We need a pneumatic parallel gripper with two jaws, for builders of small assembly machines. They compare data sheets, buy on yearly call-offs, and want to bolt ours onto arms and fingers they already have. Plan on 1,500 a year. Each jaw travels 2 mm and presses with 190 N at 6 bar, measured 20 mm below the finger face. Fingers go up to 60 mm long. A jaw has to stand 190 N at such a tip, and 500 N pulled straight out. The part weighs 1.45 kg and is held by friction alone, and it mustn't drop when the air fails. Supply is 4 to 6.5 bar, and closing should take no more than 0.03 s.

With the jaws open it has to stay within 75 x 35 x 55 mm (length, width, height) and under 250 g. It works in dry halls at 5 to 60 °C, IP40, and some users will want to blow sealing air into the jaw guide.

These sizes are fixed:
- Mounting face: four M4 on 35 x 22, 6 H7 seats on one diagonal, M3 bolts able to pass through from the jaw side.
- Side fixing: two M3 bolts, 35 apart.
- Fingers: two M3 per jaw, 12 apart, with 5 H7 seats, the pair centred 22 mm from the middle when closed.
- Air: M5 on the front, plus M3 ports in the mounting face, 22.6 apart and 9.3 behind centre.
- Switches: 4 mm round magnetic ones, and M2.5 threads 19 apart on each end for brackets.

Aim for a works cost under 150 euros. We're an ordinary machine-building firm: sheet metal, welding, grinding, turning, milling and printing in house, with founders, moulders, platers, hardeners, spring makers and stockists nearby.

The designer's answer:

**What the fingers ask of the piston**

The grip is the hard number: 190 N at each jaw, 20 mm below the finger face. The force at the finger tilts the jaw in its guide, so guide friction belongs in the sum from the start. The other loads are 190 N at the end of a 60 mm finger and 500 N straight out. The 1.45 kg part weighs 14.2 N.

One layout is two opposed cylinders along the jaw travel, tied by a pinion. It gives no force gain, and it needs two bores, two pistons, two sets of seals and the pinion. The other is one central piston across the travel, with a wedge that moves both jaws. The wedge synchronises the jaws and multiplies the force, with one bore to finish. The cost aim decides for the wedge.

For loss of air I look at three ways. A check valve holds only as long as nothing leaks. A self-locking wedge at friction 0.1 needs about 2/0.1 = 20 mm of piston stroke, some 15 mm more than the wedge worked out below, which takes the height past 55 mm. A spring under the piston closes the jaws without air and adds to the grip with air. I take the spring.

The wedge faces lie at 24° to the piston axis. A piston stroke of 4.8 mm moves the wings 4.8 × tan 24° = 2.14 mm, which is the jaw's 2 mm plus 0.13 mm of backlash. The oval bore is 25 x 19 mm, or 398 mm². Less the 7 mm rod, 359 mm² closes the jaws: 215 N at 6 bar. The spring adds at least 79 N, so each jaw gets 147 N from the piston.

With friction 0.1 (5.7°) the wedge pulls each jaw with 147/tan 29.7° = 258 N. The guide takes about 0.1 × 3 × 200 × 29.5/30.7 = 58 N, which leaves 200 N at the finger. At 30° the same sum gives 159 N, so the wedge can't be much flatter.

A round bore of equal area would be 22.5 mm across. With the same 5.5 mm walls, which hold the switch slots, the gripper becomes 33.5 mm wide. That fits, but it adds width and mass along the whole block, while the oval uses length that the mounting pattern needs anyway. The price is a milled bore, and a piston that must sit square on its rod. A two-flat tenon sees to that.

**A spring that the housing doesn't hold**

The spring has 1.8 mm wire, 16 mm outside diameter and 4.5 working coils: 81,500 × 1.8⁴/(8 × 14.2³ × 4.5) = 8.3 N/mm. From 29.5 mm free it is fitted at 20 mm (79 N) and works down to 15.2 mm (119 N), still 3.5 mm above solid. At 4 bar the opening side gives 159 N, which leaves 40 N for friction.

It stands between the body's floor and the piston. When closed, the wedge stops against the roof of the jaw channel, so the piston screw carries the spring and the housing comes off unloaded. When open, the piston's hub meets a boss in the body. Hub and boss are both 11.5 mm and centre the spring.

The rod runs directly in that boss and the floor below it, 9.6 mm between the lead-ins. A play of 0.05 mm lets the piston's crown lean about 0.025 + 0.05 × 21.1/9.6 = 0.135 mm. The piston has 0.2 mm of air all round, so only its quad ring touches the bore, and I need neither a bush nor a guide band.

**Six flanks each way**

Ball guides would lose less force, but four small ball rails would strain the cost aim, so the jaws slide directly in the body. Each jaw has three trapezoidal ribs a side. In each direction six flanks bear, together 10 mm wide. With the jaw open and 190 N at a 60 mm finger, the edge pressure is 6 × 190 × 64.7/(10 × 29.2²) ≈ 9 MPa. A single rib a side of the same depth has 4.4 mm of flank and sees about 20 MPa. The 500 N pull gives about 4 MPa, its offset from the middle of the guide included.

The jaws are 16MnCr5, case hardened and ground. The ribs are 3.7 mm apart with gaps 1.5 mm deep, so that a plain flat wheel 2.5 mm thick, tilted with the flank, reaches every flank without a profiled wheel. That serves the cost. No wheel gets into the slanted T-slot, so it is milled to size before hardening and has 0.06 mm of play on each working face. Eroding it afterwards would cut the backlash, but it adds an operation to 3,000 jaws. The wedge hook is the same steel, with a turned rod and milled wings.

**Two blocks and one joint**

Body and spring housing are 7075-T6, together about 115 g by estimate. In steel they would weigh 2.8 times that and break the mass limit alone. At 1,500 a year I mill them from bar, broach the guide straight through, and hard anodise both, which gives slideways and bore their wearing surface. The bore is then polished.

The housing's tongue seats in a notch in the body, and 0.15 mm of air stays over the lands beside it. One face therefore sets the squeeze of all four joint seals: 1 mm cord in 0.75 mm recesses, or 25 percent. Two sleeves locate the joint and four M3 screws hold it. At 6.5 bar the air lifts the housing with at most 0.65 × 492 = 320 N, or 80 N a screw.

The left port opens: a riser takes its air up through the joint to the room above the piston. The right port closes, through a drop and a plugged cross drilling into the spring room. The narrowest drillings on these two paths are 2 mm. At 200 mm/s of piston speed the closing air moves at 359 × 200/3.14 = 23 m/s, which isn't a restriction. The M3 ports in the mounting face reach the same rooms without hoses. A third M5 port leads sealing air into the guide. Seals are NBR, which suits the temperature range.

Two slots in the front take the switches. The piston has a magnet in each flank, so it works either way round. There are no cables inside. A moulded stop in the left slot keeps the setting of the switch there, and a laser-cut plate covers the wedge.

**Putting it together**

Two plugs and the rod seal go into the body, then both jaws from the ends. With the jaws standing apart, the wedge enters from below and draws them in. Sleeves, joint seals and spring follow. On the free spring the rod already stands 1 mm in the piston. The M3 x 14 screw gets four turns before the spring resists, then draws the piston onto its tenon. Housing, remaining plugs, cover plate, stop and label finish it. For new seals the housing comes off first, without spring load.

**Check against the brief**

- Travel 2 mm a jaw: 2.14 less 0.13 mm of backlash gives 2.0 mm, with nothing left for tolerances. These are to be summed and the piston stroke lengthened to cover them; to be tested.
- 190 N at 20 mm: about 200 N calculated before seal friction. The margin is thin: about 15 N of seal friction at the piston uses it up, and beyond that the bore must grow; to be tested. With 60 mm fingers friction leaves about 150 N.
- 190 N at a 60 mm tip and 500 N pull: met in the guide, at 9 and 4 MPa. Its thinnest lip, 1.6 mm at the root, bends at 6 × 9 × 2.2 × 1.2/1.6² = 56 MPa, and 7075-T6 yields near 500 MPa. The stress in the jaw's thin walls beside the T-slot is still to be worked out, and the walls are to be tested.
- 1.45 kg by friction: met with air, for a part held still. Even with 60 mm fingers and friction 0.1 the jaws hold 31 N at 6 bar and 23 N at 4 bar. The latter is 1.6 times the weight, where the trade asks for about 2 on a moving arm; the pads in the next line would make up for it.
- No drop without air: missed as drawn at friction 0.1, with 11 N at 20 mm against 14.2 N. Rubber finger pads, whose friction is to be tested, would meet it by calculation for dry parts. Before seal friction the spring leaves 108 N of grip at 20 mm and 82 N at 60 mm, so the finger faces need friction of at least 0.14, and 0.18 at 60 mm. Oily smooth steel misses that. So each gripper needs two NBR pads in the box, 1 mm thick, which users glue to their fingers; they aren't in the model yet. With a friction of 2 × 0.18 = 0.36 on dry steel the spring alone holds twice the weight. Rubber usually reaches 0.5 there, which holds 0.5 × 82 = 41 N at 60 mm against 14.2 N. Oil can take even rubber down to about 0.1, so the data sheet would have to call for the pads and rule out oily parts. The pads add cost, and users must take 1 mm off each finger or lose as much clearance on each side of the part. Whether the buyer accepts that on existing fingers, and the ban on oil, is still open.
- 4 to 6.5 bar: opening at 4 bar has 40 N to spare; to be tested with new seals.
- Closing in 0.03 s: 0.024 s at the planned piston speed, plus the pressure build-up, which isn't worked out yet; to be tested.
- Envelope: met, about 68 x 30 x 47 mm open, of 75 x 35 x 55 mm.
- Mass: met, 210 g by estimate, of 250 g.
- IP40: the gap between plate and jaws is 0.3 mm; to be tested.
- Sealing air: met, through the third M5 port.
- 5 to 60 °C: seals chosen for it; to be tested.
- Fixed interfaces: met, with M4 on 35 x 22, 6 H7 seats and 3.3 mm passages for M3; side M3 35 apart; finger M3 12 apart with 5 H7 seats, centred at 22 mm; M5 in front, M3 ports 22.6 apart and 9.3 behind centre; 4.2 mm switch slots and M2.5 19 apart.
- 1,500 a year: the processes suit it; machine hours are still to be worked out.
- Cost: not costed; the sum against 150 euros is due before release. The single piston, plain slideways, flat grinding wheel and soft-milled T-slot serve it.

Besides the missed hold without air, three weak spots remain. An unloaded jaw can float 0.13 mm. Only 0.66 mm of metal stands between the right port and the cross drilling, so that plug sits flush to back the fitting's gasket. And the walls beside the jaw's T-slot narrow to less than 1 mm below the lowest rib.

design.py (build123d, millimetres) builds the pieces and their assembly, and ends with product, the parts list, where each made piece names the folder of its shop programs. Its other words: bodies: what moves as one, the first standing still; joins: how the copies of a body hold; joints: a tree, each at 0 in the pose drawn; stops: copies that meet at the end of a range; loops: pins that close a linkage; springs: their two ends; order: each copy with the way it comes from, and how far; show: about six seconds of the product at work; stands: false if it is held, hung or bolted down; mounted: what a wall, door or bench holds; along: threaded on before the wire is fixed; yearly: how many are made in a year; spec: the ratings, loads, sizes and flows of such a product; drives: what moves each axis; tools: tool points with their payload.

FILE: design.py
"""Pneumatic two-jaw parallel gripper, size 50: short stroke, closed by air and by a spring."""
from math import cos, hypot, pi, radians, sqrt, tan

from build123d import *


# Threads and holes
PITCH = {2: 0.4, 2.5: 0.45, 3: 0.5, 4: 0.7, 5: 0.8}
TAP_DRILL = {2: 1.6, 2.5: 2.05, 3: 2.5, 4: 3.3, 5: 4.2}
M2_CLEAR, M3_CLEAR, M3_COUNTERBORE = 2.4, 3.4, 6
EDGE, UPRIGHT_EDGE = 0.15, 0.2  # broken edges and hole mouths
LEAD_IN, DRILL_ANGLE = 0.3, 118

# Body; heights count from its jaw-side face
LENGTH, WIDTH, BODY_H = 65, 30, 30
GUIDE_H, CYLINDER_L = 17, 42
CORNER_L, CORNER_ANGLE = 4, 30
CORNER_W = CORNER_L * tan(radians(CORNER_ANGLE))
FOOT_CHAMFER = 1.5
NOTCH_L, NOTCH_DEPTH, NOTCH_CHAMFER = 28.6, 5, 0.4
BLEND_R = 0.3  # at the roots of the shoulders and of the notch
JOINT_Z = BODY_H - NOTCH_DEPTH

# Multi-tooth guide: all twelve flanks of a jaw are ground to one play, and share the load
CHANNEL_DEPTH = 11
JAW_W, RIB_SPAN = 10, 14.6
RIB_MIDDLE, RIB_FLANK = 6.2, 15
RIB_PITCH, RIB_TIP, RIB_FOOT = 3.7, 0.55, 0.8  # wide, shallow gaps between the ribs take a wheel 2.5 thick
RIB_Z = [RIB_MIDDLE + k * RIB_PITCH for k in (-1, 0, 1)]
FLANK_PLAY = 0.03  # on each of the twelve flanks; the hard coat takes 0.013
GUIDE_GAP = 0.1  # at the faces that carry nothing
CHANNEL_W, GROOVE_SPAN = JAW_W + 2 * GUIDE_GAP, RIB_SPAN + 2 * GUIDE_GAP

# Wedge drive
JAW_STROKE, PISTON_STROKE, WEDGE_ANGLE = 2, 4.8, 24
SLOPE = tan(radians(WEDGE_ANGLE))
WING_TRAVEL = PISTON_STROKE * SLOPE  # the jaw's stroke and the wing's backlash
WEDGE_W, WEDGE_H, WEB_W = 7.9, 5, 3.5
WEB_GAP = 0.3  # keeps the jaw's lips off the corner that the wheel leaves
CORE_FACE, HOOK_FACE, WING_FACE = 4, 6.8, 9.8  # square to the slope, from the rod's root
WEDGE_L = 2 * (WING_FACE / cos(radians(WEDGE_ANGLE)) - LEAD_IN)
HOOK_LEAD_L = 0.7
WING_PLAY = 0.06  # on each face: the T-slot is milled to size soft and not eroded
ROD_BORE, ROD_PLAY, ROD_L = 7, 0.05, 25.5  # the hard coat takes 0.025 of the play
ROD_D = ROD_BORE - ROD_PLAY
ROD_LEAD_L = 1.3  # taper that opens the seals
TENON_D, TENON_FLATS, TENON_L = 6, 5, 2.5  # clocks the piston, and passes the seals without touching
ROD_THREAD, ROD_DRILL = 12.5, 14.5

# Base jaws
JAW_PROUD = 1
JAW_L, JAW_INNER = 31, 1  # the inner end lies so far from the centre when closed
JAW_TOP = CHANNEL_DEPTH - GUIDE_GAP
PAD_L, JAW_STEP_Z = 20, 0.9
FINGER_PITCH, FINGER_SEAT_D, FINGER_SEAT_DEPTH = 12, 5, 2  # 5 H7 for centring sleeves
FINGER_THREAD, FINGER_DRILL = 7.5, 9  # M3
FINGER_HOLES = [(JAW_L - PAD_L / 2 + s * FINGER_PITCH / 2, 0) for s in (-1, 1)]
T_SLOT_W, T_NECK_W = WEDGE_W + 2 * GUIDE_GAP, WEB_W + 2 * WEB_GAP
T_LEAD_R, T_LEAD_DEPTH = 0.7, 0.6

# Cylinder
BORE_L, BORE_W = 25, 19
OVAL_X = (BORE_L - BORE_W) / 2
FLOOR_Z, BORE_DEPTH = 13.5, 17.5
ROOM_INSET = 0.7  # the spring room is so much smaller than the bore all round
HUB_D, BOSS_H = 11.5, 7.7  # hub and boss centre the spring; the boss guides the rod
BOSS_Z = FLOOR_Z + BOSS_H
BORE_LEAD_ANGLE = 30
BORE_LEAD_L = LEAD_IN / tan(radians(BORE_LEAD_ANGLE))

# Seals
ROD_CORD, ROD_GROOVE_D, ROD_GROOVE_W, ROD_SEAL_Z = 1.5, 9.4, 2, 17  # O-ring 7 x 1.5
FACE_CORD, FACE_RECESS = 1, 0.75  # the depth, +-0.02, alone sets the squeeze
HOUSING_RING = 23.5  # O-ring 23.5 x 1, a little longer than the outer wall of its groove
HOUSING_GROOVE_OUT, HOUSING_GROOVE_W = 1.25, 1.5  # the outer wall counts from the bore
TRANSFER_RING = 2.5  # O-ring 2.5 x 1
TRANSFER_RECESS_D = TRANSFER_RING + 2 * FACE_CORD
QUAD_CORD, QUAD_GLAND, QUAD_GROOVE_W = 1.78, 1.5, 2.3  # quad ring AS568-018

# Piston; heights count from the end of its hub
PISTON_GAP = 0.2
HUB_L, HEAD_H = 7.5, 8.5
PISTON_H = HUB_L + HEAD_H
PISTON_Z = BOSS_Z + PISTON_STROKE
SOCKET_Z = CHANNEL_DEPTH + ROD_L - PISTON_Z
SOCKET_L, SOCKET_W, SOCKET_R, SOCKET_DEPTH = 6.3, TENON_FLATS + ROD_PLAY, 1.5, 2.3  # takes the rod's tenon
PILOT_DEPTH = SOCKET_Z - SOCKET_DEPTH
HUB_SEAL_Z, QUAD_Z = 3.5, 13.5
DISH_RIM, DISH_DEPTH = 3.5, 3.2
PISTON_SEAT_Z = PISTON_H - DISH_DEPTH
MAGNET_D, MAGNET_H, MAGNET_Z = 3, 4, 10
MAGNET_HOLE_D, MAGNET_HOLE_DEPTH = 3.1, 4.1
PISTON_SCREW_L = 14  # has four turns in the rod before the spring takes load

# Closing spring with ground ends: 8.3 N/mm, 79 N closed and 119 N open, where it is 3.5 short of solid
SPRING_WIRE, SPRING_D, SPRING_COILS, SPRING_FREE = 1.8, 16, 4.5, 29.5
SPRING_L = PISTON_Z + HUB_L - FLOOR_Z

# Spring housing; heights count from the face of its tongue
HOUSING_H, TONGUE_L = 21, 27.8
LAND_GAP = 0.15  # the housing seats on its tongue, which closes the seal grooves
TONGUE_H = NOTCH_DEPTH + LAND_GAP
SCREW_PITCH_Y = 9
SCREW_SEAT_DEPTH, HOUSING_SCREW_L, SCREW_THREAD, SCREW_DRILL = 12, 10, 7.5, 9
SIGN_SIDE, SIGN_BASE_Y, SIGN_DEPTH, SIGN_LINE = 15, -5, 0.15, 0.34  # warning of the loaded spring
COIL_W, COIL_BASE_Y, COIL_PITCH, COIL_TURNS = 3.8, -2.7, 1, 3
COIL_PLATE_W, COIL_GUIDE_W, COIL_PLATE_Y = 6.2, 6.8, (-3.3, 0.9)
SIGN_TRIANGLE = [(-SIGN_SIDE / 2, SIGN_BASE_Y), (SIGN_SIDE / 2, SIGN_BASE_Y), (0, SIGN_BASE_Y + SIGN_SIDE * cos(radians(30)))]
SIGN_COIL = [((-1) ** k * COIL_W / 2, COIL_BASE_Y + k * COIL_PITCH / 2) for k in range(2 * COIL_TURNS + 1)]
SIGN_GUIDES = [[(s * COIL_GUIDE_W / 2, COIL_BASE_Y + k * COIL_PITCH) for k in (0, COIL_TURNS)] for s in (-1, 1)]
SIGN_PLATES = [[(s * COIL_PLATE_W / 2, y) for s in (-1, 1)] for y in COIL_PLATE_Y]
SIGN_ALERT = [[(0, y) for y in stroke] for stroke in ((2, 2.3), (3.1, 6))]
SIGN_STROKES = [SIGN_TRIANGLE + SIGN_TRIANGLE[:1], SIGN_COIL, *SIGN_GUIDES, *SIGN_PLATES, *SIGN_ALERT]

# Fixing: M4 on 35 x 22, with 6 H7 seats for centring sleeves on one diagonal
MOUNT_X, MOUNT_Y, MOUNT_THREAD = 35, 22, 11
SEAT_D, SEAT_DEPTH = 6, 3
BODY_SEAT_DEPTH = 2.5
INNER_SEAT_D, SLEEVE_PLAY, SLEEVE_BORE, SLEEVE_L = 5, 0.02, 3.3, 5.3  # 5 H7 and the sleeves in the joint
FOOT_COUNTERBORE_DEPTH = 3.5
SIDE_Z = 15.5
SIDE_COUNTERBORE_DEPTH = 12
BRACKET_PITCH, BRACKET_Z = 19, 10.3  # M2.5 for proximity switch brackets
BRACKET_THREAD, BRACKET_DRILL = 5, 6.5

# Air: M5 main and purge ports, M3 direct ports
PORT_PITCH, PORT_Z, PURGE_Z = 24, 20, 5.5
PORT_THREAD, PORT_DRILL = 5, 6.4
PURGE_THREAD, PURGE_DRILL = 5.5, 6.7
PURGE_D, PURGE_DEPTH = 1.6, 8.5  # opens into the middle groove
CROSS_X = 10.8
CROSS_DEPTH = 13
DIRECT_X, DIRECT_Y = 11.3, 9.3
PLUG_THREAD, DIRECT_DRILL = 4.2, 7
AIR_D, TRANSFER_X, TRANSFER_Y = 2, 11.5, 10.5
UNDERCUT_D, UNDERCUT_H, UNDERCUT_SHORT = 13, 1.5, 0.4  # leads from a drilling into the bore
BODY_UNDERCUT_Z = 23  # between the boss and the seal grooves
PLUG_SUNK = 0.3
PLUG_L, PURGE_PLUG_L = 3, 4

# C-slots for 4 mm magnetic switches, and the stop in the left one
SLOT_PITCH, SLOT_D, SLOT_MOUTH, SLOT_SUNK, SLOT_END_Z = 5, 4.2, 3.4, 1.6, 10.3
SLOT_Y = SLOT_SUNK - WIDTH / 2
STOP_D, STOP_NECK, STOP_L, STOP_FACE, STOP_Z = 4, 3.2, 5, 1.4, 22.3
STOP_SCREW_L = 3  # the longest M2 that stays inside the slot

# Label
LABEL_L, LABEL_H, LABEL_X, LABEL_Z = 20.4, 6, -16.3, 6.4
LABEL_T, LABEL_RECESS, LABEL_GAP = 0.2, 0.3, 0.25

# Cover plate over the wedge
PLATE_L, PLATE_W, PLATE_T, PLATE_R, PLATE_RECESS = 22, 26, 1, 1.5, 0.6
PLATE_RECESS_L = PLATE_L + 0.8
PLATE_SCREW_X, PLATE_SCREW_Y = 14, 19.6
PLATE_SCREW_L, PLATE_SCREW_HEAD, PLATE_THREAD, PLATE_DRILL = 5, 3.8, 5, 6.5  # ISO 7046 M2


def four(length, width):
    """Corners of a centred rectangular pattern, counter-clockwise."""
    return [(sx * length / 2, sy * width / 2) for sx, sy in ((-1, -1), (1, -1), (1, 1), (-1, 1))]


def bevelled(length, width, along, across):
    """Corners of a centred rectangle with bevelled corners, counter-clockwise."""
    x, y = length / 2, width / 2
    return [(s * u, s * v) for s in (1, -1) for u, v in ((along - x, -y), (x - along, -y), (x, across - y), (x, y - across))]


# Outlines and hole patterns in plan (x, y)
GUIDE_OUTLINE = bevelled(LENGTH, WIDTH, CORNER_L, CORNER_W)
CYLINDER_OUTLINE = bevelled(CYLINDER_L, WIDTH, UPRIGHT_EDGE, UPRIGHT_EDGE)
JAW_OUTLINE = bevelled(JAW_L, RIB_SPAN, LEAD_IN, LEAD_IN)
MOUNT_HOLES = four(MOUNT_X, MOUNT_Y)
SEAT_HOLES, PLAIN_MOUNT_HOLES = MOUNT_HOLES[0::2], MOUNT_HOLES[1::2]
SCREW_HOLES = four(MOUNT_X, SCREW_PITCH_Y)
PLATE_HOLES = four(PLATE_SCREW_X, PLATE_SCREW_Y)
SLOTS = [(s * SLOT_PITCH / 2, SLOT_Y) for s in (-1, 1)]
DIRECT_A, DIRECT_B = DIRECT_PORTS = [(-DIRECT_X, DIRECT_Y), (DIRECT_X, DIRECT_Y)]
RISER_A, DROP_B, RISER_B = TRANSFERS = [(-TRANSFER_X, -TRANSFER_Y), (TRANSFER_X, -TRANSFER_Y), (TRANSFER_X, TRANSFER_Y)]

# Hole patterns on the front (x, z) and on the ends (y, z)
PORTS = [(s * PORT_PITCH / 2, PORT_Z) for s in (-1, 1)]
PURGE, CROSS = (0, PURGE_Z), (CROSS_X, SIDE_Z)
SIDE_HOLES = [(s * MOUNT_X / 2, SIDE_Z) for s in (-1, 1)]
SLOT_ENDS = [(x, SLOT_END_Z) for x, _ in SLOTS]
BRACKET_HOLES = [(s * BRACKET_PITCH / 2, BRACKET_Z) for s in (-1, 1)]

FRONT = Plane.XZ.offset(WIDTH / 2)
REAR = Plane((0, WIDTH / 2, 0), x_dir=(-1, 0, 0), z_dir=(0, 1, 0))
ENDS = [Plane((s * LENGTH / 2, 0, 0), x_dir=(0, s, 0), z_dir=(s, 0, 0)) for s in (-1, 1)]
STANDING = (Align.CENTER, Align.CENTER, Align.MIN)
HANGING = (Align.CENTER, Align.CENTER, Align.MAX)


def above(z, points):
    """Places for holes that enter from above at height z."""
    return [Location((x, y, z)) for x, y in points]


def below(z, points):
    """Places for holes that enter from below at height z."""
    return [Location((x, y, z), (180, 0, 0)) for x, y in points]


def on(plane, points):
    """Places for holes that enter an upright face."""
    return [plane.location * Location(point) for point in points]


def on_flanks(y, z):
    """Places that face the front and the rear, y from the centre."""
    return [Location((0, s * y, z), (-s * 90, 0, 0)) for s in (-1, 1)]


def drill_point(d, angle=DRILL_ANGLE):
    return d / 2 / tan(radians(angle / 2))


def holes(places, d, depth, mouth=EDGE):
    """Holes with a chamfered mouth."""
    with Locations(*places):
        Cylinder(d / 2, depth, align=HANGING, mode=Mode.SUBTRACT)
        if mouth:
            Cone(d / 2, d / 2 + mouth, mouth, align=HANGING, mode=Mode.SUBTRACT)


def drilled(places, d, depth):
    """Blind holes that end in the drill's point."""
    holes(places, d, depth, mouth=0)
    with Locations(*places), Locations((0, 0, -depth)):
        Cone(0, d / 2, drill_point(d), align=HANGING, mode=Mode.SUBTRACT)


def tapped(places, size, thread, drill, mouth=EDGE):
    """Metric tapped holes, with the tap drill running on below the thread."""
    holes(places, size, thread, mouth)
    drilled(places, TAP_DRILL[size], drill)


def oval(z, grow=0):
    """The cylinder's outline at height z, grown all round."""
    with BuildSketch(Plane.XY.offset(z)) as outline:
        SlotOverall(BORE_L + 2 * grow, BORE_W + 2 * grow)
    return outline.sketch


def oval_band(z, grow, width):
    """A band of that width inside the grown outline."""
    with BuildSketch(Plane.XY.offset(z)) as band:
        SlotOverall(BORE_L + 2 * grow, BORE_W + 2 * grow)
        SlotOverall(BORE_L + 2 * (grow - width), BORE_W + 2 * (grow - width), mode=Mode.SUBTRACT)
    return band.sketch


def undercut_centre(drilling):
    """Centre of the round undercut that reaches from the bore into an air drilling, just short of its axis."""
    x, y = drilling
    end = OVAL_X if x > 0 else -OVAL_X
    share = 1 - (UNDERCUT_D / 2 + UNDERCUT_SHORT) / hypot(x - end, y)
    return end + (x - end) * share, y * share


def rib_half(y, play=0):
    """Half the thickness of a rib at the distance y from the jaw's middle."""
    return RIB_TIP / 2 + (RIB_SPAN / 2 - y) * tan(radians(RIB_FLANK)) + play / cos(radians(RIB_FLANK))


def flank_foot(z, up):
    """How far from the core the upper (1) or lower (-1) flank of the rib at z begins."""
    return 0 if z == RIB_Z[-1 if up > 0 else 0] else RIB_FOOT


def guide_section(core, span, bottom, top, play=0):
    """Outline (y, z) of a jaw or of its channel, with three ribs a side."""
    side = [(core / 2, bottom)]
    for z in RIB_Z:
        for y, up in ((core / 2 + flank_foot(z, -1), -1), (span / 2, -1), (span / 2, 1), (core / 2 + flank_foot(z, 1), 1)):
            side.append((y, z + up * rib_half(y, play)))
    side.append((core / 2, top))
    return side + [(-y, z) for y, z in reversed(side)]


def slope_x(face, z):
    """x of a slanted face of the wedge at the height z above the rod's root."""
    return face / cos(radians(WEDGE_ANGLE)) + z * SLOPE


def slanted_band(inner, outer, depth):
    """Outline (x, z) between two slanted faces, from the rod's root downward."""
    return [(slope_x(face, z), z) for face, z in ((inner, -depth), (outer, -depth), (outer, 0), (inner, 0))]


def hook_lead_in():
    """Outline (x, z) of the flared mouth of the groove behind a wing."""
    return [(slope_x(face, z), z) for face, z in ((CORE_FACE, -HOOK_LEAD_L), (HOOK_FACE, -HOOK_LEAD_L),
                                                  (HOOK_FACE + LEAD_IN, 0), (CORE_FACE - LEAD_IN, 0))]


def t_slot_lead_in():
    """Centre x, length and width of the chamfered mouth where the T-slot opens in the jaw's step."""
    near, far = (slope_x(face, JAW_STEP_Z - CHANNEL_DEPTH) - JAW_INNER for face in (HOOK_FACE - WING_PLAY, WING_FACE + WING_PLAY))
    return (near + far) / 2, far - near + 2 * LEAD_IN, T_SLOT_W + 2 * LEAD_IN


def sensor_slots(z):
    """Section of both C-slots at height z."""
    with BuildSketch(Plane.XY.offset(z)) as section:
        with Locations(*SLOTS):
            Circle(SLOT_D / 2)
            Rectangle(SLOT_MOUTH, SLOT_D, align=(Align.CENTER, Align.MAX))
    return section.sketch


def make_body():
    with BuildPart() as body:
        # Guide section with bevelled corners, and the cylinder section blended onto it
        with BuildSketch():
            Polygon(*GUIDE_OUTLINE, align=None)
        extrude(amount=GUIDE_H)
        chamfer(body.edges().group_by(Axis.Z)[-1].filter_by(Axis.X, reverse=True), EDGE)
        with BuildSketch():
            Polygon(*CYLINDER_OUTLINE, align=None)
        extrude(amount=BODY_H)
        with BuildSketch(Plane.XZ):
            with Locations((0, GUIDE_H)):
                Rectangle(CYLINDER_L + 2 * BLEND_R, 2 * BLEND_R)
            with Locations((0, GUIDE_H + BLEND_R)), GridLocations(CYLINDER_L + 2 * BLEND_R, 0, 2, 1):
                Circle(BLEND_R, mode=Mode.SUBTRACT)
        extrude(amount=WIDTH / 2 - UPRIGHT_EDGE, both=True)
        with BuildSketch(Plane.YZ):
            with Locations((-WIDTH / 2, 0), (WIDTH / 2, 0)):
                RegularPolygon(FOOT_CHAMFER, 4)
        extrude(amount=LENGTH / 2, both=True, mode=Mode.SUBTRACT)

        # Notch for the housing's tongue, between two chamfered lands
        with BuildSketch(Plane.XZ), Locations((0, BODY_H)):
            RectangleRounded(NOTCH_L, 2 * NOTCH_DEPTH, BLEND_R)
        extrude(amount=WIDTH / 2, both=True, mode=Mode.SUBTRACT)
        chamfer(body.edges().filter_by(Axis.Y).group_by(Axis.Z)[-1].sort_by(Axis.X)[1:3], NOTCH_CHAMFER)

        # Jaw channel with its six grooves
        with BuildSketch(Plane.YZ):
            Polygon(*guide_section(CHANNEL_W, GROOVE_SPAN, 0, CHANNEL_DEPTH, FLANK_PLAY), align=None)
        extrude(amount=LENGTH / 2, both=True, mode=Mode.SUBTRACT)

        # Seat and threads of the cover plate
        Box(PLATE_RECESS_L, WIDTH, PLATE_RECESS, align=STANDING, mode=Mode.SUBTRACT)
        tapped(below(PLATE_RECESS, PLATE_HOLES), 2, PLATE_THREAD, PLATE_DRILL)

        # Spring room, groove of the housing seal, rod guide and its seal groove
        extrude(oval(FLOOR_Z, -ROOM_INSET), amount=JOINT_Z - FLOOR_Z, mode=Mode.SUBTRACT)
        extrude(oval_band(JOINT_Z, HOUSING_GROOVE_OUT, HOUSING_GROOVE_W), amount=-FACE_RECESS, mode=Mode.SUBTRACT)
        with Locations((0, 0, FLOOR_Z)):
            Cylinder(HUB_D / 2, BOSS_H, align=STANDING)
        chamfer(body.edges(Select.LAST).filter_by(GeomType.CIRCLE).sort_by(Axis.Z)[-1], LEAD_IN)
        holes(above(BOSS_Z, [(0, 0)]), ROD_BORE, BOSS_Z - ROD_SEAL_Z, LEAD_IN)
        holes(below(CHANNEL_DEPTH, [(0, 0)]), ROD_BORE, ROD_SEAL_Z - CHANNEL_DEPTH, LEAD_IN)
        with Locations((0, 0, ROD_SEAL_Z)):
            Cylinder(ROD_GROOVE_D / 2, ROD_GROOVE_W, mode=Mode.SUBTRACT)

        # Through fixing, sleeve seats and threads of the housing screws
        holes(above(BODY_H, MOUNT_HOLES), TAP_DRILL[4], BODY_H)
        holes(below(0, MOUNT_HOLES), M3_COUNTERBORE, FOOT_COUNTERBORE_DEPTH, mouth=0)
        holes(above(BODY_H, SEAT_HOLES), INNER_SEAT_D, BODY_SEAT_DEPTH)
        tapped(above(BODY_H, SCREW_HOLES), 3, SCREW_THREAD, SCREW_DRILL)

        # Side fixing, and bracket threads in both ends
        holes(on(FRONT, SIDE_HOLES), M3_COUNTERBORE, SIDE_COUNTERBORE_DEPTH)
        holes(on(FRONT, SIDE_HOLES), M3_CLEAR, WIDTH, mouth=0)
        holes(on(REAR, SIDE_HOLES), SEAT_D, SEAT_DEPTH)
        for end in ENDS:
            tapped(on(end, BRACKET_HOLES), 2.5, BRACKET_THREAD, BRACKET_DRILL)

        # Ports A and B, purge port, and the cross drilling into the spring room;
        # their mouths are no wider than the threads, which leaves the face to the fittings' gaskets
        tapped(on(FRONT, PORTS), 5, PORT_THREAD, PORT_DRILL, mouth=0)
        tapped(on(FRONT, [PURGE]), 5, PURGE_THREAD, PURGE_DRILL, mouth=0)
        holes(on(FRONT, [PURGE]), PURGE_D, PURGE_DEPTH, mouth=0)
        tapped(on(FRONT, [CROSS]), 3, PLUG_THREAD, CROSS_DEPTH, mouth=0)

        # Air drillings from the joint, each under an O-ring
        holes(above(JOINT_Z, TRANSFERS), TRANSFER_RECESS_D, FACE_RECESS, mouth=0)
        holes(above(JOINT_Z, [RISER_A]), AIR_D, JOINT_Z - PORT_Z, mouth=0)
        holes(above(JOINT_Z, [DROP_B, RISER_B]), AIR_D, JOINT_Z - SIDE_Z, mouth=0)
        with Locations((*undercut_centre(RISER_B), BODY_UNDERCUT_Z)):
            Cylinder(UNDERCUT_D / 2, UNDERCUT_H, align=HANGING, mode=Mode.SUBTRACT)

        # Sensor slots, ending in round entries
        extrude(sensor_slots(SLOT_END_Z), amount=JOINT_Z - SLOT_END_Z, mode=Mode.SUBTRACT)
        holes(on(FRONT, SLOT_ENDS), SLOT_D, SLOT_SUNK, mouth=0)
        with Locations(*above(SLOT_END_Z, SLOTS)):
            Sphere(SLOT_D / 2, mode=Mode.SUBTRACT)

        # Label recess
        with BuildSketch(FRONT):
            with Locations((LABEL_X, LABEL_Z)):
                SlotOverall(LABEL_L + 2 * LABEL_GAP, LABEL_H + 2 * LABEL_GAP)
        extrude(amount=-LABEL_RECESS, mode=Mode.SUBTRACT)
    return body.part


def make_spring_housing():
    with BuildPart() as housing:
        # Block, and the tongue that reaches between the body's lands
        with BuildSketch(Plane.XY.offset(TONGUE_H)):
            Polygon(*CYLINDER_OUTLINE, align=None)
        extrude(amount=HOUSING_H - TONGUE_H)
        chamfer(housing.edges().group_by(Axis.Z)[-1], EDGE)
        Box(TONGUE_L, WIDTH, TONGUE_H, align=STANDING)
        extrude(sensor_slots(0), amount=HOUSING_H, mode=Mode.SUBTRACT)
        holes(above(HOUSING_H, SLOTS), SLOT_D, EDGE)

        # Cylinder bore, polished to Ra 0.4, with a lead-in for the quad ring
        extrude(oval(0), amount=BORE_DEPTH, mode=Mode.SUBTRACT)
        extrude(oval(0, LEAD_IN), amount=BORE_LEAD_L, taper=BORE_LEAD_ANGLE, mode=Mode.SUBTRACT)

        # Mounting threads, sleeve seats and housing screws
        tapped(above(HOUSING_H, MOUNT_HOLES), 4, MOUNT_THREAD, HOUSING_H)
        holes(above(HOUSING_H, SEAT_HOLES), SEAT_D, SEAT_DEPTH)
        holes(below(TONGUE_H, SEAT_HOLES), INNER_SEAT_D, SEAT_DEPTH)
        holes(above(HOUSING_H, SCREW_HOLES), M3_COUNTERBORE, SCREW_SEAT_DEPTH)
        holes(above(HOUSING_H, SCREW_HOLES), M3_CLEAR, HOUSING_H, mouth=0)

        # Direct ports
        tapped(above(HOUSING_H, DIRECT_PORTS), 3, PLUG_THREAD, DIRECT_DRILL, mouth=0)

        # Risers, and the undercuts that lead the opening air above the piston
        holes(below(0, [RISER_A]), AIR_D, BORE_DEPTH, mouth=0)
        holes(below(0, [RISER_B]), AIR_D, BORE_DEPTH - UNDERCUT_H, mouth=0)
        with Locations(*above(BORE_DEPTH, map(undercut_centre, (RISER_A, DIRECT_A)))):
            Cylinder(UNDERCUT_D / 2, UNDERCUT_H, align=HANGING, mode=Mode.SUBTRACT)

        # V-cut warning triangle
        for stroke in SIGN_STROKES:
            for start, end in zip(stroke, stroke[1:]):
                with BuildSketch(Plane.XY.offset(HOUSING_H)):
                    SlotCenterPoint((Vector(start) + Vector(end)) / 2, end, SIGN_LINE)
                extrude(amount=-SIGN_DEPTH, taper=45, mode=Mode.SUBTRACT)
    return housing.part


def make_base_jaw():
    """The origin lies on the inner end, level with the body's jaw-side face."""
    with BuildPart() as jaw:
        # Three ribs a side, ground on every flank
        with BuildSketch(Plane.YZ):
            Polygon(*guide_section(JAW_W, RIB_SPAN, -JAW_PROUD, GUIDE_H), align=None)
        extrude(amount=JAW_L)

        # Lead-ins on flanks and tips at the end that enters the guide
        chamfer(jaw.edges().group_by(Axis.X)[0].filter_by(Axis.Y, reverse=True), LEAD_IN)

        # Back, and bevelled rib tips
        with BuildSketch(), Locations((JAW_L / 2, 0)):
            Polygon(*JAW_OUTLINE, align=None)
        extrude(amount=JAW_TOP, both=True, mode=Mode.INTERSECT)

        # Step that passes over the cover plate
        with Locations((0, 0, JAW_STEP_Z)):
            Box(JAW_L - PAD_L, JAW_W, JAW_STEP_Z + JAW_PROUD, align=(Align.MIN, Align.CENTER, Align.MAX), mode=Mode.SUBTRACT)

        # Slanted T-slot: room for the wedge's core, its web and its wing
        for inner, outer, width in ((0, CORE_FACE + GUIDE_GAP, T_SLOT_W),
                                    (0, HOOK_FACE, T_NECK_W),
                                    (HOOK_FACE - WING_PLAY, WING_FACE + WING_PLAY, T_SLOT_W)):
            with BuildSketch(Plane.XZ):
                with Locations((-JAW_INNER, CHANNEL_DEPTH)):
                    Polygon(*slanted_band(inner, outer, CHANNEL_DEPTH), align=None)
            extrude(amount=width / 2, both=True, mode=Mode.SUBTRACT)
        x, length, width = t_slot_lead_in()
        with BuildSketch(Plane.XY.offset(JAW_STEP_Z)), Locations((x, 0)):
            RectangleRounded(length, width, T_LEAD_R)
        extrude(amount=T_LEAD_DEPTH, taper=45, mode=Mode.SUBTRACT)

        # Finger threads, kept free of the case, under their sleeve seats
        tapped(below(-JAW_PROUD, FINGER_HOLES), 3, FINGER_THREAD, FINGER_DRILL, mouth=0)
        holes(below(-JAW_PROUD, FINGER_HOLES), FINGER_SEAT_D, FINGER_SEAT_DEPTH, LEAD_IN)
    return jaw.part


def make_wedge_hook():
    # The origin lies at the rod's root
    with BuildPart() as wedge:
        with BuildSketch(Plane.XZ):
            Polygon(*[(s * slope_x(WING_FACE, z), z) for s, z in ((-1, -WEDGE_H), (1, -WEDGE_H), (1, 0), (-1, 0))], align=None)
        extrude(amount=WEDGE_W / 2, both=True)

        # The cropped wing tips lead into the T-slots
        Box(WEDGE_L, WIDTH, 4 * WEDGE_H, mode=Mode.INTERSECT)

        # Four grooves with flared mouths, in which the jaws' lips hook behind the wings
        for side in (-1, 1):
            with BuildSketch(Plane.XZ.offset(side * WEB_W / 2)):
                Polygon(*slanted_band(CORE_FACE, HOOK_FACE, WEDGE_H), align=None)
                Polygon(*hook_lead_in(), align=None)
                mirror(about=Plane.YZ)
            extrude(amount=side * (WEDGE_W - WEB_W) / 2, mode=Mode.SUBTRACT)
        upper = wedge.edges().filter_by(Axis.X).group_by(Axis.Z)[-1].group_by(Axis.X)
        chamfer(upper[0] + upper[-1], LEAD_IN)

        # Rod with a two-flat tenon, tapped for the piston screw
        neck = ROD_L - TENON_L
        with BuildSketch(Plane.XZ):
            Polygon((0, 0), (ROD_D / 2, 0), (ROD_D / 2, neck - ROD_LEAD_L), (TENON_D / 2, neck),
                    (TENON_D / 2, ROD_L - LEAD_IN), (TENON_D / 2 - LEAD_IN, ROD_L), (0, ROD_L), align=None)
        revolve(axis=Axis.Z)
        with BuildSketch(Plane.YZ):
            Polygon((TENON_FLATS / 2, neck), (ROD_D, neck), (ROD_D, ROD_L), (TENON_FLATS / 2 - LEAD_IN, ROD_L),
                    (TENON_FLATS / 2, ROD_L - LEAD_IN), align=None)
            mirror(about=Plane.YZ)
        extrude(amount=ROD_D, both=True, mode=Mode.SUBTRACT)
        tapped(above(ROD_L, [(0, 0)]), 3, ROD_THREAD, ROD_DRILL)
    return wedge.part


def make_piston():
    with BuildPart() as piston:
        extrude(oval(HUB_L, -PISTON_GAP), amount=HEAD_H)
        rims = piston.edges().group_by(Axis.Z)
        chamfer(rims[0] + rims[-1], LEAD_IN)
        Cylinder(HUB_D / 2, HUB_L, align=STANDING)
        chamfer(piston.edges().group_by(Axis.Z)[0], LEAD_IN)

        # Quad ring groove and the dish in the crown
        extrude(oval_band(QUAD_Z, 0, QUAD_GLAND), amount=QUAD_GROOVE_W / 2, both=True, mode=Mode.SUBTRACT)
        extrude(oval(PISTON_H, -DISH_RIM), amount=-DISH_DEPTH, mode=Mode.SUBTRACT)

        # Pilot for the rod with its seal groove, socket for the tenon, and the screw's hole
        holes(below(0, [(0, 0)]), ROD_BORE, PILOT_DEPTH, LEAD_IN)
        with Locations((0, 0, HUB_SEAL_Z)):
            Cylinder(ROD_GROOVE_D / 2, ROD_GROOVE_W, mode=Mode.SUBTRACT)
        with BuildSketch(Plane.XY.offset(PILOT_DEPTH)):
            RectangleRounded(SOCKET_L, SOCKET_W, SOCKET_R)
        extrude(amount=SOCKET_DEPTH, mode=Mode.SUBTRACT)
        holes(above(PISTON_H, [(0, 0)]), M3_CLEAR, PISTON_H, mouth=0)

        # A magnet in each flank: either way round, one lies behind the two sensor slots
        drilled(on_flanks(BORE_W / 2 - PISTON_GAP, MAGNET_Z), MAGNET_HOLE_D, MAGNET_HOLE_DEPTH)
    return piston.part


def make_spring():
    with BuildPart() as spring:
        with BuildSketch():
            Circle(SPRING_D / 2)
            Circle(SPRING_D / 2 - SPRING_WIRE, mode=Mode.SUBTRACT)
        extrude(amount=SPRING_L)
    return spring.part


def make_cover_plate():
    # The countersunk side is up
    with BuildPart() as plate:
        with BuildSketch():
            RectangleRounded(PLATE_L, PLATE_W, PLATE_R)
        extrude(amount=PLATE_T)
        holes(above(PLATE_T, PLATE_HOLES), M2_CLEAR, PLATE_T, (PLATE_SCREW_HEAD - M2_CLEAR) / 2)
    return plate.part


def make_centring_sleeve():
    with BuildPart() as sleeve:
        Cylinder((INNER_SEAT_D - SLEEVE_PLAY) / 2, SLEEVE_L, align=STANDING)
        chamfer(sleeve.edges().filter_by(GeomType.CIRCLE), LEAD_IN)
        Hole(SLEEVE_BORE / 2)
    return sleeve.part


def make_sensor_stop():
    """Lies along y with its screw along z; the screw jacks it against the lips of the slot."""
    with BuildPart() as stop:
        with BuildSketch(Plane.XZ):
            Circle(STOP_D / 2)
            Rectangle(STOP_NECK, STOP_FACE, align=(Align.CENTER, Align.MIN))
        extrude(amount=STOP_L / 2, both=True)
        split(bisect_by=Plane.XY.offset(STOP_FACE), keep=Keep.BOTTOM)
        holes(above(STOP_FACE, [(0, 0)]), 2, STOP_D, mouth=0)
    return stop.part


def make_label():
    with BuildPart() as label:
        with BuildSketch():
            SlotOverall(LABEL_L, LABEL_H)
        extrude(amount=LABEL_T)
    return label.part


# Bought parts
POINT = 0.12  # chamfer at a screw's tip, as a share of its diameter
CAP_HEAD_D, CAP_HEAD_H, CAP_KEY, CAP_SOCKET = 5.5, 3, 2.5, 1.65  # ISO 4762 M3
PLUG_SOCKET = {3: (1.5, 1.2), 5: (2.5, 1.2)}  # ISO 4026: key, depth
PLATE_SCREW_RIM = 0.3  # ISO 7046 M2
RECESS_L, RECESS_W, RECESS_DEPTH = 1.9, 0.5, 0.8  # cross recess H0
DRIVER_SLOT_W, DRIVER_SLOT_DEPTH = 0.4, 0.8  # ISO 4766 M2


def shank(size, length):
    with BuildPart() as stud:
        Cylinder(size / 2, length, align=HANGING)
        chamfer(stud.edges().sort_by(Axis.Z)[0], POINT * size)
    return stud.part


def hexagon(z, key):
    with BuildSketch(Plane.XY.offset(z)) as socket:
        RegularPolygon(key / 2, 6, major_radius=False)
    return socket.sketch


def make_cap_screw(length):
    with BuildPart() as screw:
        Cylinder(CAP_HEAD_D / 2, CAP_HEAD_H, align=STANDING)
        chamfer(screw.edges().sort_by(Axis.Z)[-1], CAP_HEAD_H / 10)
        add(shank(3, length))
        extrude(hexagon(CAP_HEAD_H, CAP_KEY), amount=-CAP_SOCKET, mode=Mode.SUBTRACT)
    return screw.part


def make_plug(size, length):
    key, depth = PLUG_SOCKET[size]
    with BuildPart() as plug:
        add(shank(size, length))
        extrude(hexagon(0, key), amount=-depth, mode=Mode.SUBTRACT)
    return plug.part


def make_plate_screw():
    with BuildPart() as screw:
        add(shank(2, PLATE_SCREW_L))
        Cylinder(PLATE_SCREW_HEAD / 2, PLATE_SCREW_RIM, align=HANGING)
        with Locations((0, 0, -PLATE_SCREW_RIM)):
            Cone(0, PLATE_SCREW_HEAD / 2, PLATE_SCREW_HEAD / 2, align=HANGING)
        with PolarLocations(0, 2, angular_range=180):
            Box(RECESS_L, RECESS_W, RECESS_DEPTH, align=HANGING, mode=Mode.SUBTRACT)
    return screw.part


def make_stop_screw():
    with BuildPart() as screw:
        add(shank(2, STOP_SCREW_L))
        Box(STOP_D, DRIVER_SLOT_W, DRIVER_SLOT_DEPTH, align=HANGING, mode=Mode.SUBTRACT)
    return screw.part


def make_magnet():
    with BuildPart() as magnet:
        Cylinder(MAGNET_D / 2, MAGNET_H, align=STANDING)
        chamfer(magnet.edges().filter_by(GeomType.CIRCLE), EDGE)
    return magnet.part


def make_o_ring(bore, cord):
    with BuildPart() as ring:
        Torus((bore + cord) / 2, cord / 2)
    return ring.part


def oval_ring(section):
    """A ring laid round the oval; its section is drawn where the straight side meets the round end."""
    with BuildPart() as ring:
        revolve(section, Axis((OVAL_X, 0, 0), (0, 0, -1)), 180)
        extrude(section, amount=2 * OVAL_X, dir=(-1, 0, 0))
        add(ring.part.rotate(Axis.Z, 180))
    return ring.part


def make_housing_seal():
    with BuildSketch(Plane.YZ.offset(OVAL_X)) as cord:
        with Locations((BORE_W / 2 + HOUSING_GROOVE_OUT - FACE_CORD / 2, 0)):
            Circle(FACE_CORD / 2)
    return oval_ring(cord.sketch)


def make_quad_ring():
    lobe = QUAD_CORD / 5
    core = QUAD_CORD - 2 * lobe
    with BuildSketch(Plane.YZ.offset(OVAL_X)) as cord:
        with Locations(((BORE_W - QUAD_GLAND) / 2, 0)):
            Rectangle(core + lobe, core + lobe)
            with GridLocations(core, core, 2, 2):
                Circle(lobe)
    return oval_ring(cord.sketch)

# Heights in the assembly, above the finger faces
BODY_AT = JAW_PROUD
HOUSING_AT = BODY_AT + JOINT_Z
HEIGHT = HOUSING_AT + HOUSING_H
WEDGE_AT = BODY_AT + CHANNEL_DEPTH
PISTON_AT = BODY_AT + PISTON_Z
SPRING_AT = BODY_AT + FLOOR_Z
PLATE_AT = BODY_AT + PLATE_RECESS
GUIDE_AT = BODY_AT + RIB_MIDDLE
FACE_SEAL_AT = HOUSING_AT - FACE_RECESS / 2
PLUG_Y = PLUG_SUNK - WIDTH / 2
CROSS_PLUG_Y = -WIDTH / 2  # flush, so that it backs the rim of port B's gasket
MAGNET_Y = BORE_W / 2 - PISTON_GAP - MAGNET_HOLE_DEPTH
STOP_X = SLOTS[0][0]
STOP_Y = SLOT_Y - (sqrt(SLOT_D**2 - SLOT_MOUTH**2) - sqrt(STOP_D**2 - SLOT_MOUTH**2)) / 2  # against the lips
STOP_SCREW_Y = SLOT_Y + sqrt((SLOT_D / 2)**2 - (1 - 2 * POINT)**2) - STOP_SCREW_L  # tip on the slot's floor
TO_FRONT, FLIPPED = (90, 0, 0), (180, 0, 0)

if __name__ == "__main__":
    jaw, sleeve, magnet = make_base_jaw(), make_centring_sleeve(), make_magnet()
    housing_screw, plate_screw, plug = make_cap_screw(HOUSING_SCREW_L), make_plate_screw(), make_plug(3, PLUG_L)
    rod_seal, transfer_seal = make_o_ring(ROD_BORE, ROD_CORD), make_o_ring(TRANSFER_RING, FACE_CORD)
    assembly = Compound(children=[
        Location((0, 0, BODY_AT)) * make_body(),  # Body-1
        Location((0, 0, HOUSING_AT)) * make_spring_housing(),  # Spring housing-1
        Location((JAW_INNER, 0, BODY_AT)) * jaw,  # Base jaw-1
        Location((-JAW_INNER, 0, BODY_AT), (0, 0, 180)) * jaw,  # Base jaw-2
        Location((0, 0, WEDGE_AT)) * make_wedge_hook(),  # Wedge hook-1
        Location((0, 0, PISTON_AT)) * make_piston(),  # Piston-1
        Location((0, 0, SPRING_AT)) * make_spring(),  # Spring-1
        Location((0, 0, PLATE_AT), FLIPPED) * make_cover_plate(),  # Cover plate-1
        *[place * sleeve for place in above(BODY_AT + BODY_H - BODY_SEAT_DEPTH, SEAT_HOLES)],  # Centring sleeve
        Location((STOP_X, STOP_Y, BODY_AT + STOP_Z), TO_FRONT) * make_sensor_stop(),  # Sensor stop-1
        Location((STOP_X, STOP_SCREW_Y, BODY_AT + STOP_Z), (90, 0, 30)) * make_stop_screw(),  # Stop screw-1
        Location((LABEL_X, LABEL_RECESS - WIDTH / 2, BODY_AT + LABEL_Z), TO_FRONT) * make_label(),  # Label-1
        Location((0, 0, PISTON_AT + PISTON_SEAT_Z)) * make_cap_screw(PISTON_SCREW_L),  # Piston screw-1
        *[place * housing_screw for place in above(HEIGHT - SCREW_SEAT_DEPTH, SCREW_HOLES)],  # Housing screw
        *[place * plate_screw for place in below(PLATE_AT - PLATE_T - PLATE_SCREW_RIM, PLATE_HOLES)],  # Plate screw
        Location((*DIRECT_B, HEIGHT - PLUG_SUNK)) * plug,  # Direct plug-1
        Location((*DIRECT_A, HEIGHT - PLUG_SUNK)) * plug,  # Air plug-1
        Location((CROSS_X, CROSS_PLUG_Y, BODY_AT + SIDE_Z), TO_FRONT) * plug,  # Air plug-2
        Location((0, PLUG_Y, BODY_AT + PURGE_Z), TO_FRONT) * make_plug(5, PURGE_PLUG_L),  # Purge plug-1
        *[place * magnet for place in on_flanks(MAGNET_Y, PISTON_AT + MAGNET_Z)],  # Magnet
        Location((0, 0, PISTON_AT + QUAD_Z)) * make_quad_ring(),  # Piston seal-1
        Location((0, 0, BODY_AT + ROD_SEAL_Z)) * rod_seal,  # Rod seal-1
        Location((0, 0, PISTON_AT + HUB_SEAL_Z)) * rod_seal,  # Rod seal-2
        Location((0, 0, FACE_SEAL_AT)) * make_housing_seal(),  # Housing seal-1
        *[place * transfer_seal for place in above(FACE_SEAL_AT, TRANSFERS)],  # Transfer seal
    ])

# Supply: filtered air, 4 to 6.5 bar, from an external 5/2 valve; there are no boards and no cables.
# Port A (left) opens: riser and undercut to the room above the piston.
# Port B (right) closes: drop and cross drilling to the spring room. Without air the spring keeps its share of the grip.
# Grip of both jaws at 6 bar, 20 from the finger faces, with friction 0.1: about 295 N from air and 110 N from the spring.
BAR, MOST_BAR = 6, 6.5
PISTON_AREA = 2 * OVAL_X * BORE_W + pi * BORE_W**2 / 4
RING_AREA = PISTON_AREA - pi * ROD_BORE**2 / 4
JAW_FORCE, JAW_PULL, PAYLOAD_KG, FINGER_L, LONGEST_FINGER = 190, 500, 1.45, 20, 60
CLEAR_BORE = 1.5  # fills the spring room in the closing time of 0.02 s
FINGER_X = JAW_INNER + JAW_L - PAD_L / 2
WING_X, WING_Z = slope_x((HOOK_FACE + WING_FACE) / 2, -WEDGE_H / 2), WEDGE_AT - WEDGE_H / 2
ANODISED = "#858066 anodised aluminium"
UP, DOWN, FORWARD, BACKWARD = [0, 0, 1], [0, 0, -1], [0, -1, 0], [0, 1, 0]


def copies(name, count):
    return [f"{name}-{k + 1}" for k in range(count)]


product = {
    "name": "Pneumatic two-jaw parallel gripper, size 50, short stroke, spring-closed",
    "yearly": 1500,
    "pieces": {
        "Body": {"folder": "body", "material": "aluminium 7075-T6", "finish": ANODISED},
        "Spring housing": {"folder": "spring_housing", "material": "aluminium 7075-T6", "finish": ANODISED},
        "Base jaw": {"folder": "base_jaw", "material": "case-hardening steel 16MnCr5", "finish": "steel"},
        "Wedge hook": {"folder": "wedge_hook", "material": "case-hardening steel 16MnCr5", "finish": "steel"},
        "Piston": {"folder": "piston", "material": "aluminium 7075-T6", "finish": "anodised aluminium"},
        "Spring": {"folder": "spring", "material": "spring steel", "finish": "blackened steel"},  # phosphated
        "Cover plate": {"folder": "cover_plate", "material": "stainless steel 304", "finish": "stainless steel"},
        "Centring sleeve": {"folder": "centring_sleeve", "material": "alloy steel 42CrMo4", "finish": "steel"},
        "Sensor stop": {"folder": "sensor_stop", "material": "acetal (POM)", "finish": "black plastic"},
        "Label": {"folder": "label", "material": "PET", "finish": "#1c2f6e plastic"},
        "Piston screw": {"bought": f"ISO4762 M3x{PISTON_SCREW_L}"},  # class 12.9
        "Housing screw": {"bought": f"ISO4762 M3x{HOUSING_SCREW_L}", "material": "stainless steel 304", "finish": "stainless steel"},
        "Plate screw": {"bought": f"countersunk cross-recess screw M2x{PLATE_SCREW_L}, ISO 7046", "material": "stainless steel 304", "finish": "stainless steel", "grams": 0.15,
                        "threads": [{"male": True, "d": 2, "pitch": PITCH[2], "from": [0, 0, -PLATE_T - PLATE_SCREW_RIM], "to": [0, 0, -PLATE_SCREW_L]}]},
        "Stop screw": {"bought": f"slotted set screw M2x{STOP_SCREW_L}, ISO 4766", "material": "free-cutting steel 11SMnPb30", "finish": "blackened steel", "grams": 0.06,
                       "threads": [{"male": True, "d": 2, "pitch": PITCH[2], "from": [0, 0, 0], "to": [0, 0, -STOP_SCREW_L]}]},
        "Air plug": {"bought": f"ISO4026 M3x{PLUG_L}", "material": "stainless steel 304", "finish": "#3f7fc4 paint"},
        "Direct plug": {"bought": f"ISO4026 M3x{PLUG_L}", "material": "stainless steel 304", "finish": "stainless steel"},
        "Purge plug": {"bought": f"ISO4026 M5x{PURGE_PLUG_L}", "material": "stainless steel 304", "finish": "stainless steel"},
        "Magnet": {"bought": f"MAGNET {MAGNET_D}x{MAGNET_H}"},
        "Piston seal": {"bought": "quad ring 18.77 x 1.78, NBR 70", "material": "rubber NBR", "finish": "black rubber", "grams": 0.2},
        "Rod seal": {"bought": f"ORING {ROD_BORE}x{ROD_CORD}", "material": "rubber NBR"},
        "Housing seal": {"bought": f"O-ring {HOUSING_RING} x {FACE_CORD}, NBR 70", "material": "rubber NBR", "finish": "black rubber", "grams": 0.07},
        "Transfer seal": {"bought": f"ORING {TRANSFER_RING}x{FACE_CORD}", "material": "rubber NBR"},
    },
    "bodies": {
        "housing": ["Body-1", "Spring housing-1"],
        "piston": ["Piston-1", "Wedge hook-1", "Piston screw-1", "Piston seal-1", "Rod seal-2", *copies("Magnet", 2)],
        "right jaw": ["Base jaw-1"],
        "left jaw": ["Base jaw-2"],
    },
    "joins": [["Label-1", "Body-1", "glue"], ["Magnet-1", "Piston-1", "glue"], ["Magnet-2", "Piston-1", "glue"]],
    "joints": [
        {"name": "piston", "type": "slide", "on": "housing", "moves": "piston", "at": [0, 0, PISTON_AT], "axis": DOWN, "range": [0, PISTON_STROKE]},
        {"name": "right jaw", "type": "slide", "on": "housing", "moves": "right jaw", "at": [FINGER_X, 0, GUIDE_AT], "axis": [1, 0, 0], "range": [0, WING_TRAVEL]},
        {"name": "left jaw", "type": "slide", "on": "housing", "moves": "left jaw", "at": [-FINGER_X, 0, GUIDE_AT], "axis": [-1, 0, 0], "range": [0, WING_TRAVEL]},
    ],
    "loops": [
        {"between": ["right jaw", "piston"], "type": "slot", "at": [WING_X, 0, WING_Z], "axis": [0, 1, 0], "along": [SLOPE, 0, 1]},
        {"between": ["left jaw", "piston"], "type": "slot", "at": [-WING_X, 0, WING_Z], "axis": [0, 1, 0], "along": [-SLOPE, 0, 1]},
    ],
    "stops": [
        {"joint": "piston", "at": 0, "between": ["Wedge hook-1", "Body-1"]},
        {"joint": "piston", "at": PISTON_STROKE, "between": ["Piston-1", "Body-1"]},
    ],
    "springs": [{"copy": "Spring-1", "from": ["housing", [0, 0, SPRING_AT]], "to": ["piston", [0, 0, SPRING_AT + SPRING_L]]}],
    # Rated for closing on air alone; the spring adds 79 N or more, and opening has 239 N less the spring
    "drives": [{"joint": "piston", "by": ["Spring housing-1", "Piston-1"], "rated": round(RING_AREA * BAR / 10),
                "peak": round(RING_AREA * MOST_BAR / 10), "speed": 200, "brake": False}],
    # Both jaws carry the workpiece, through fingers that the user makes
    "tools": [{"on": "Base jaw-1", "at": [0, 0, -FINGER_L], "payload_kg": PAYLOAD_KG}],
    # Ribs, T-slots and wings get slideway grease; bore, rod, spring and all rings get seal grease
    "order": [
        {"put": ["Body-1"]},
        {"put": ["Air plug-2", "Purge plug-1"], "from": FORWARD, "travel": 10},
        {"put": ["Rod seal-1"], "from": UP, "travel": 25},
        {"put": ["Base jaw-1"], "from": [1, 0, 0], "travel": 35},
        {"put": ["Base jaw-2"], "from": [-1, 0, 0], "travel": 35},
        # The jaws stand apart until the wings enter their T-slots, and are drawn in as the wedge rises
        {"put": ["Wedge hook-1"], "from": DOWN, "travel": 40},
        {"put": ["Housing seal-1", *copies("Transfer seal", 3), *copies("Centring sleeve", 2)], "from": UP, "travel": 25},
        {"put": ["Spring-1"], "from": UP, "travel": 25},
        {"group": "piston", "steps": [
            {"put": ["Piston-1"]},
            {"put": ["Magnet-1"], "from": FORWARD, "travel": 8},
            {"put": ["Magnet-2"], "from": BACKWARD, "travel": 8},
            {"put": ["Rod seal-2"], "from": DOWN, "travel": 8},
            {"put": ["Piston seal-1"], "from": UP, "travel": 8}]},
        # On the free spring the rod is already in its pilot; the screw draws the piston onto the tenon and gets 2.2 N m
        {"put": ["@piston"], "from": UP, "travel": 25},
        {"put": ["Piston screw-1"], "from": UP, "travel": 30},
        {"put": ["Spring housing-1"], "from": UP, "travel": 25},
        {"put": copies("Housing screw", 4), "from": UP, "travel": 30},
        {"put": ["Air plug-1", "Direct plug-1"], "from": UP, "travel": 10},
        {"put": ["Cover plate-1"], "from": DOWN, "travel": 10},
        {"put": copies("Plate screw", 4), "from": DOWN, "travel": 10},
        {"put": ["Sensor stop-1"], "from": UP, "travel": 30},
        {"put": ["Stop screw-1"], "from": FORWARD, "travel": 10},
        {"put": ["Label-1"], "from": FORWARD, "travel": 10},
    ],
    "show": [
        {"move": {"piston": PISTON_STROKE}, "seconds": 1.5},
        {"move": {"piston": 0}, "seconds": 1.5},
        {"move": {"piston": PISTON_STROKE}, "seconds": 0.75},
        {"move": {"piston": 0}, "seconds": 0.75},
        {"move": {"piston": PISTON_STROKE}, "seconds": 0.75},
        {"move": {"piston": 0}, "seconds": 0.75},
    ],
    "stands": False,  # at work it is bolted to a wrist; put down, it rests on its jaws
    "mounted": ["Spring housing-1"],
    "spec": {
        "size": [LENGTH, WIDTH, HEIGHT],
        "grams": 210,
        "ip": 40,
        "mates": [["Spring housing-1", "M4"], ["Body-1", "M5"], ["Base jaw-1", "M3"], ["Base jaw-2", "M3"]],
        # One piston, helped by the spring, drives both jaws at once
        "work": [{"drive": "piston", "by": "fluid", "out": side, "travel": JAW_STROKE, "newtons": JAW_FORCE, "rated": round(RING_AREA * BAR / 10)}
                 for side in ("right jaw", "left jaw")],
        "loads": [
            {"in": "Spring housing-1", "bar": MOST_BAR},
            {"in": "Body-1", "bar": MOST_BAR},
            {"on": "Base jaw-1", "newtons": JAW_PULL, "way": DOWN, "at": [FINGER_X, 0, 0]},
            {"on": "Base jaw-1", "newtons": JAW_FORCE, "way": [1, 0, 0], "at": [FINGER_X, 0, -LONGEST_FINGER]},
            {"joint": "right jaw", "newtons": JAW_FORCE},
            {"joint": "left jaw", "newtons": JAW_FORCE},
        ],
        # Each way ends in its room of the cylinder; the air leaves by the port where it came in
        "flows": [
            {"of": "air", "bar": BAR, "in": [-PORT_PITCH / 2, 1 - WIDTH / 2, BODY_AT + PORT_Z], "out": [-2 * OVAL_X, 0, PISTON_AT + PISTON_H - 1], "open": {"piston": 0}, "bore": CLEAR_BORE},
            {"of": "air", "bar": BAR, "in": [PORT_PITCH / 2, 1 - WIDTH / 2, BODY_AT + PORT_Z], "out": [CROSS_X, 0, BODY_AT + PORT_Z], "open": {"piston": 0}, "bore": CLEAR_BORE},
        ],
    },
}
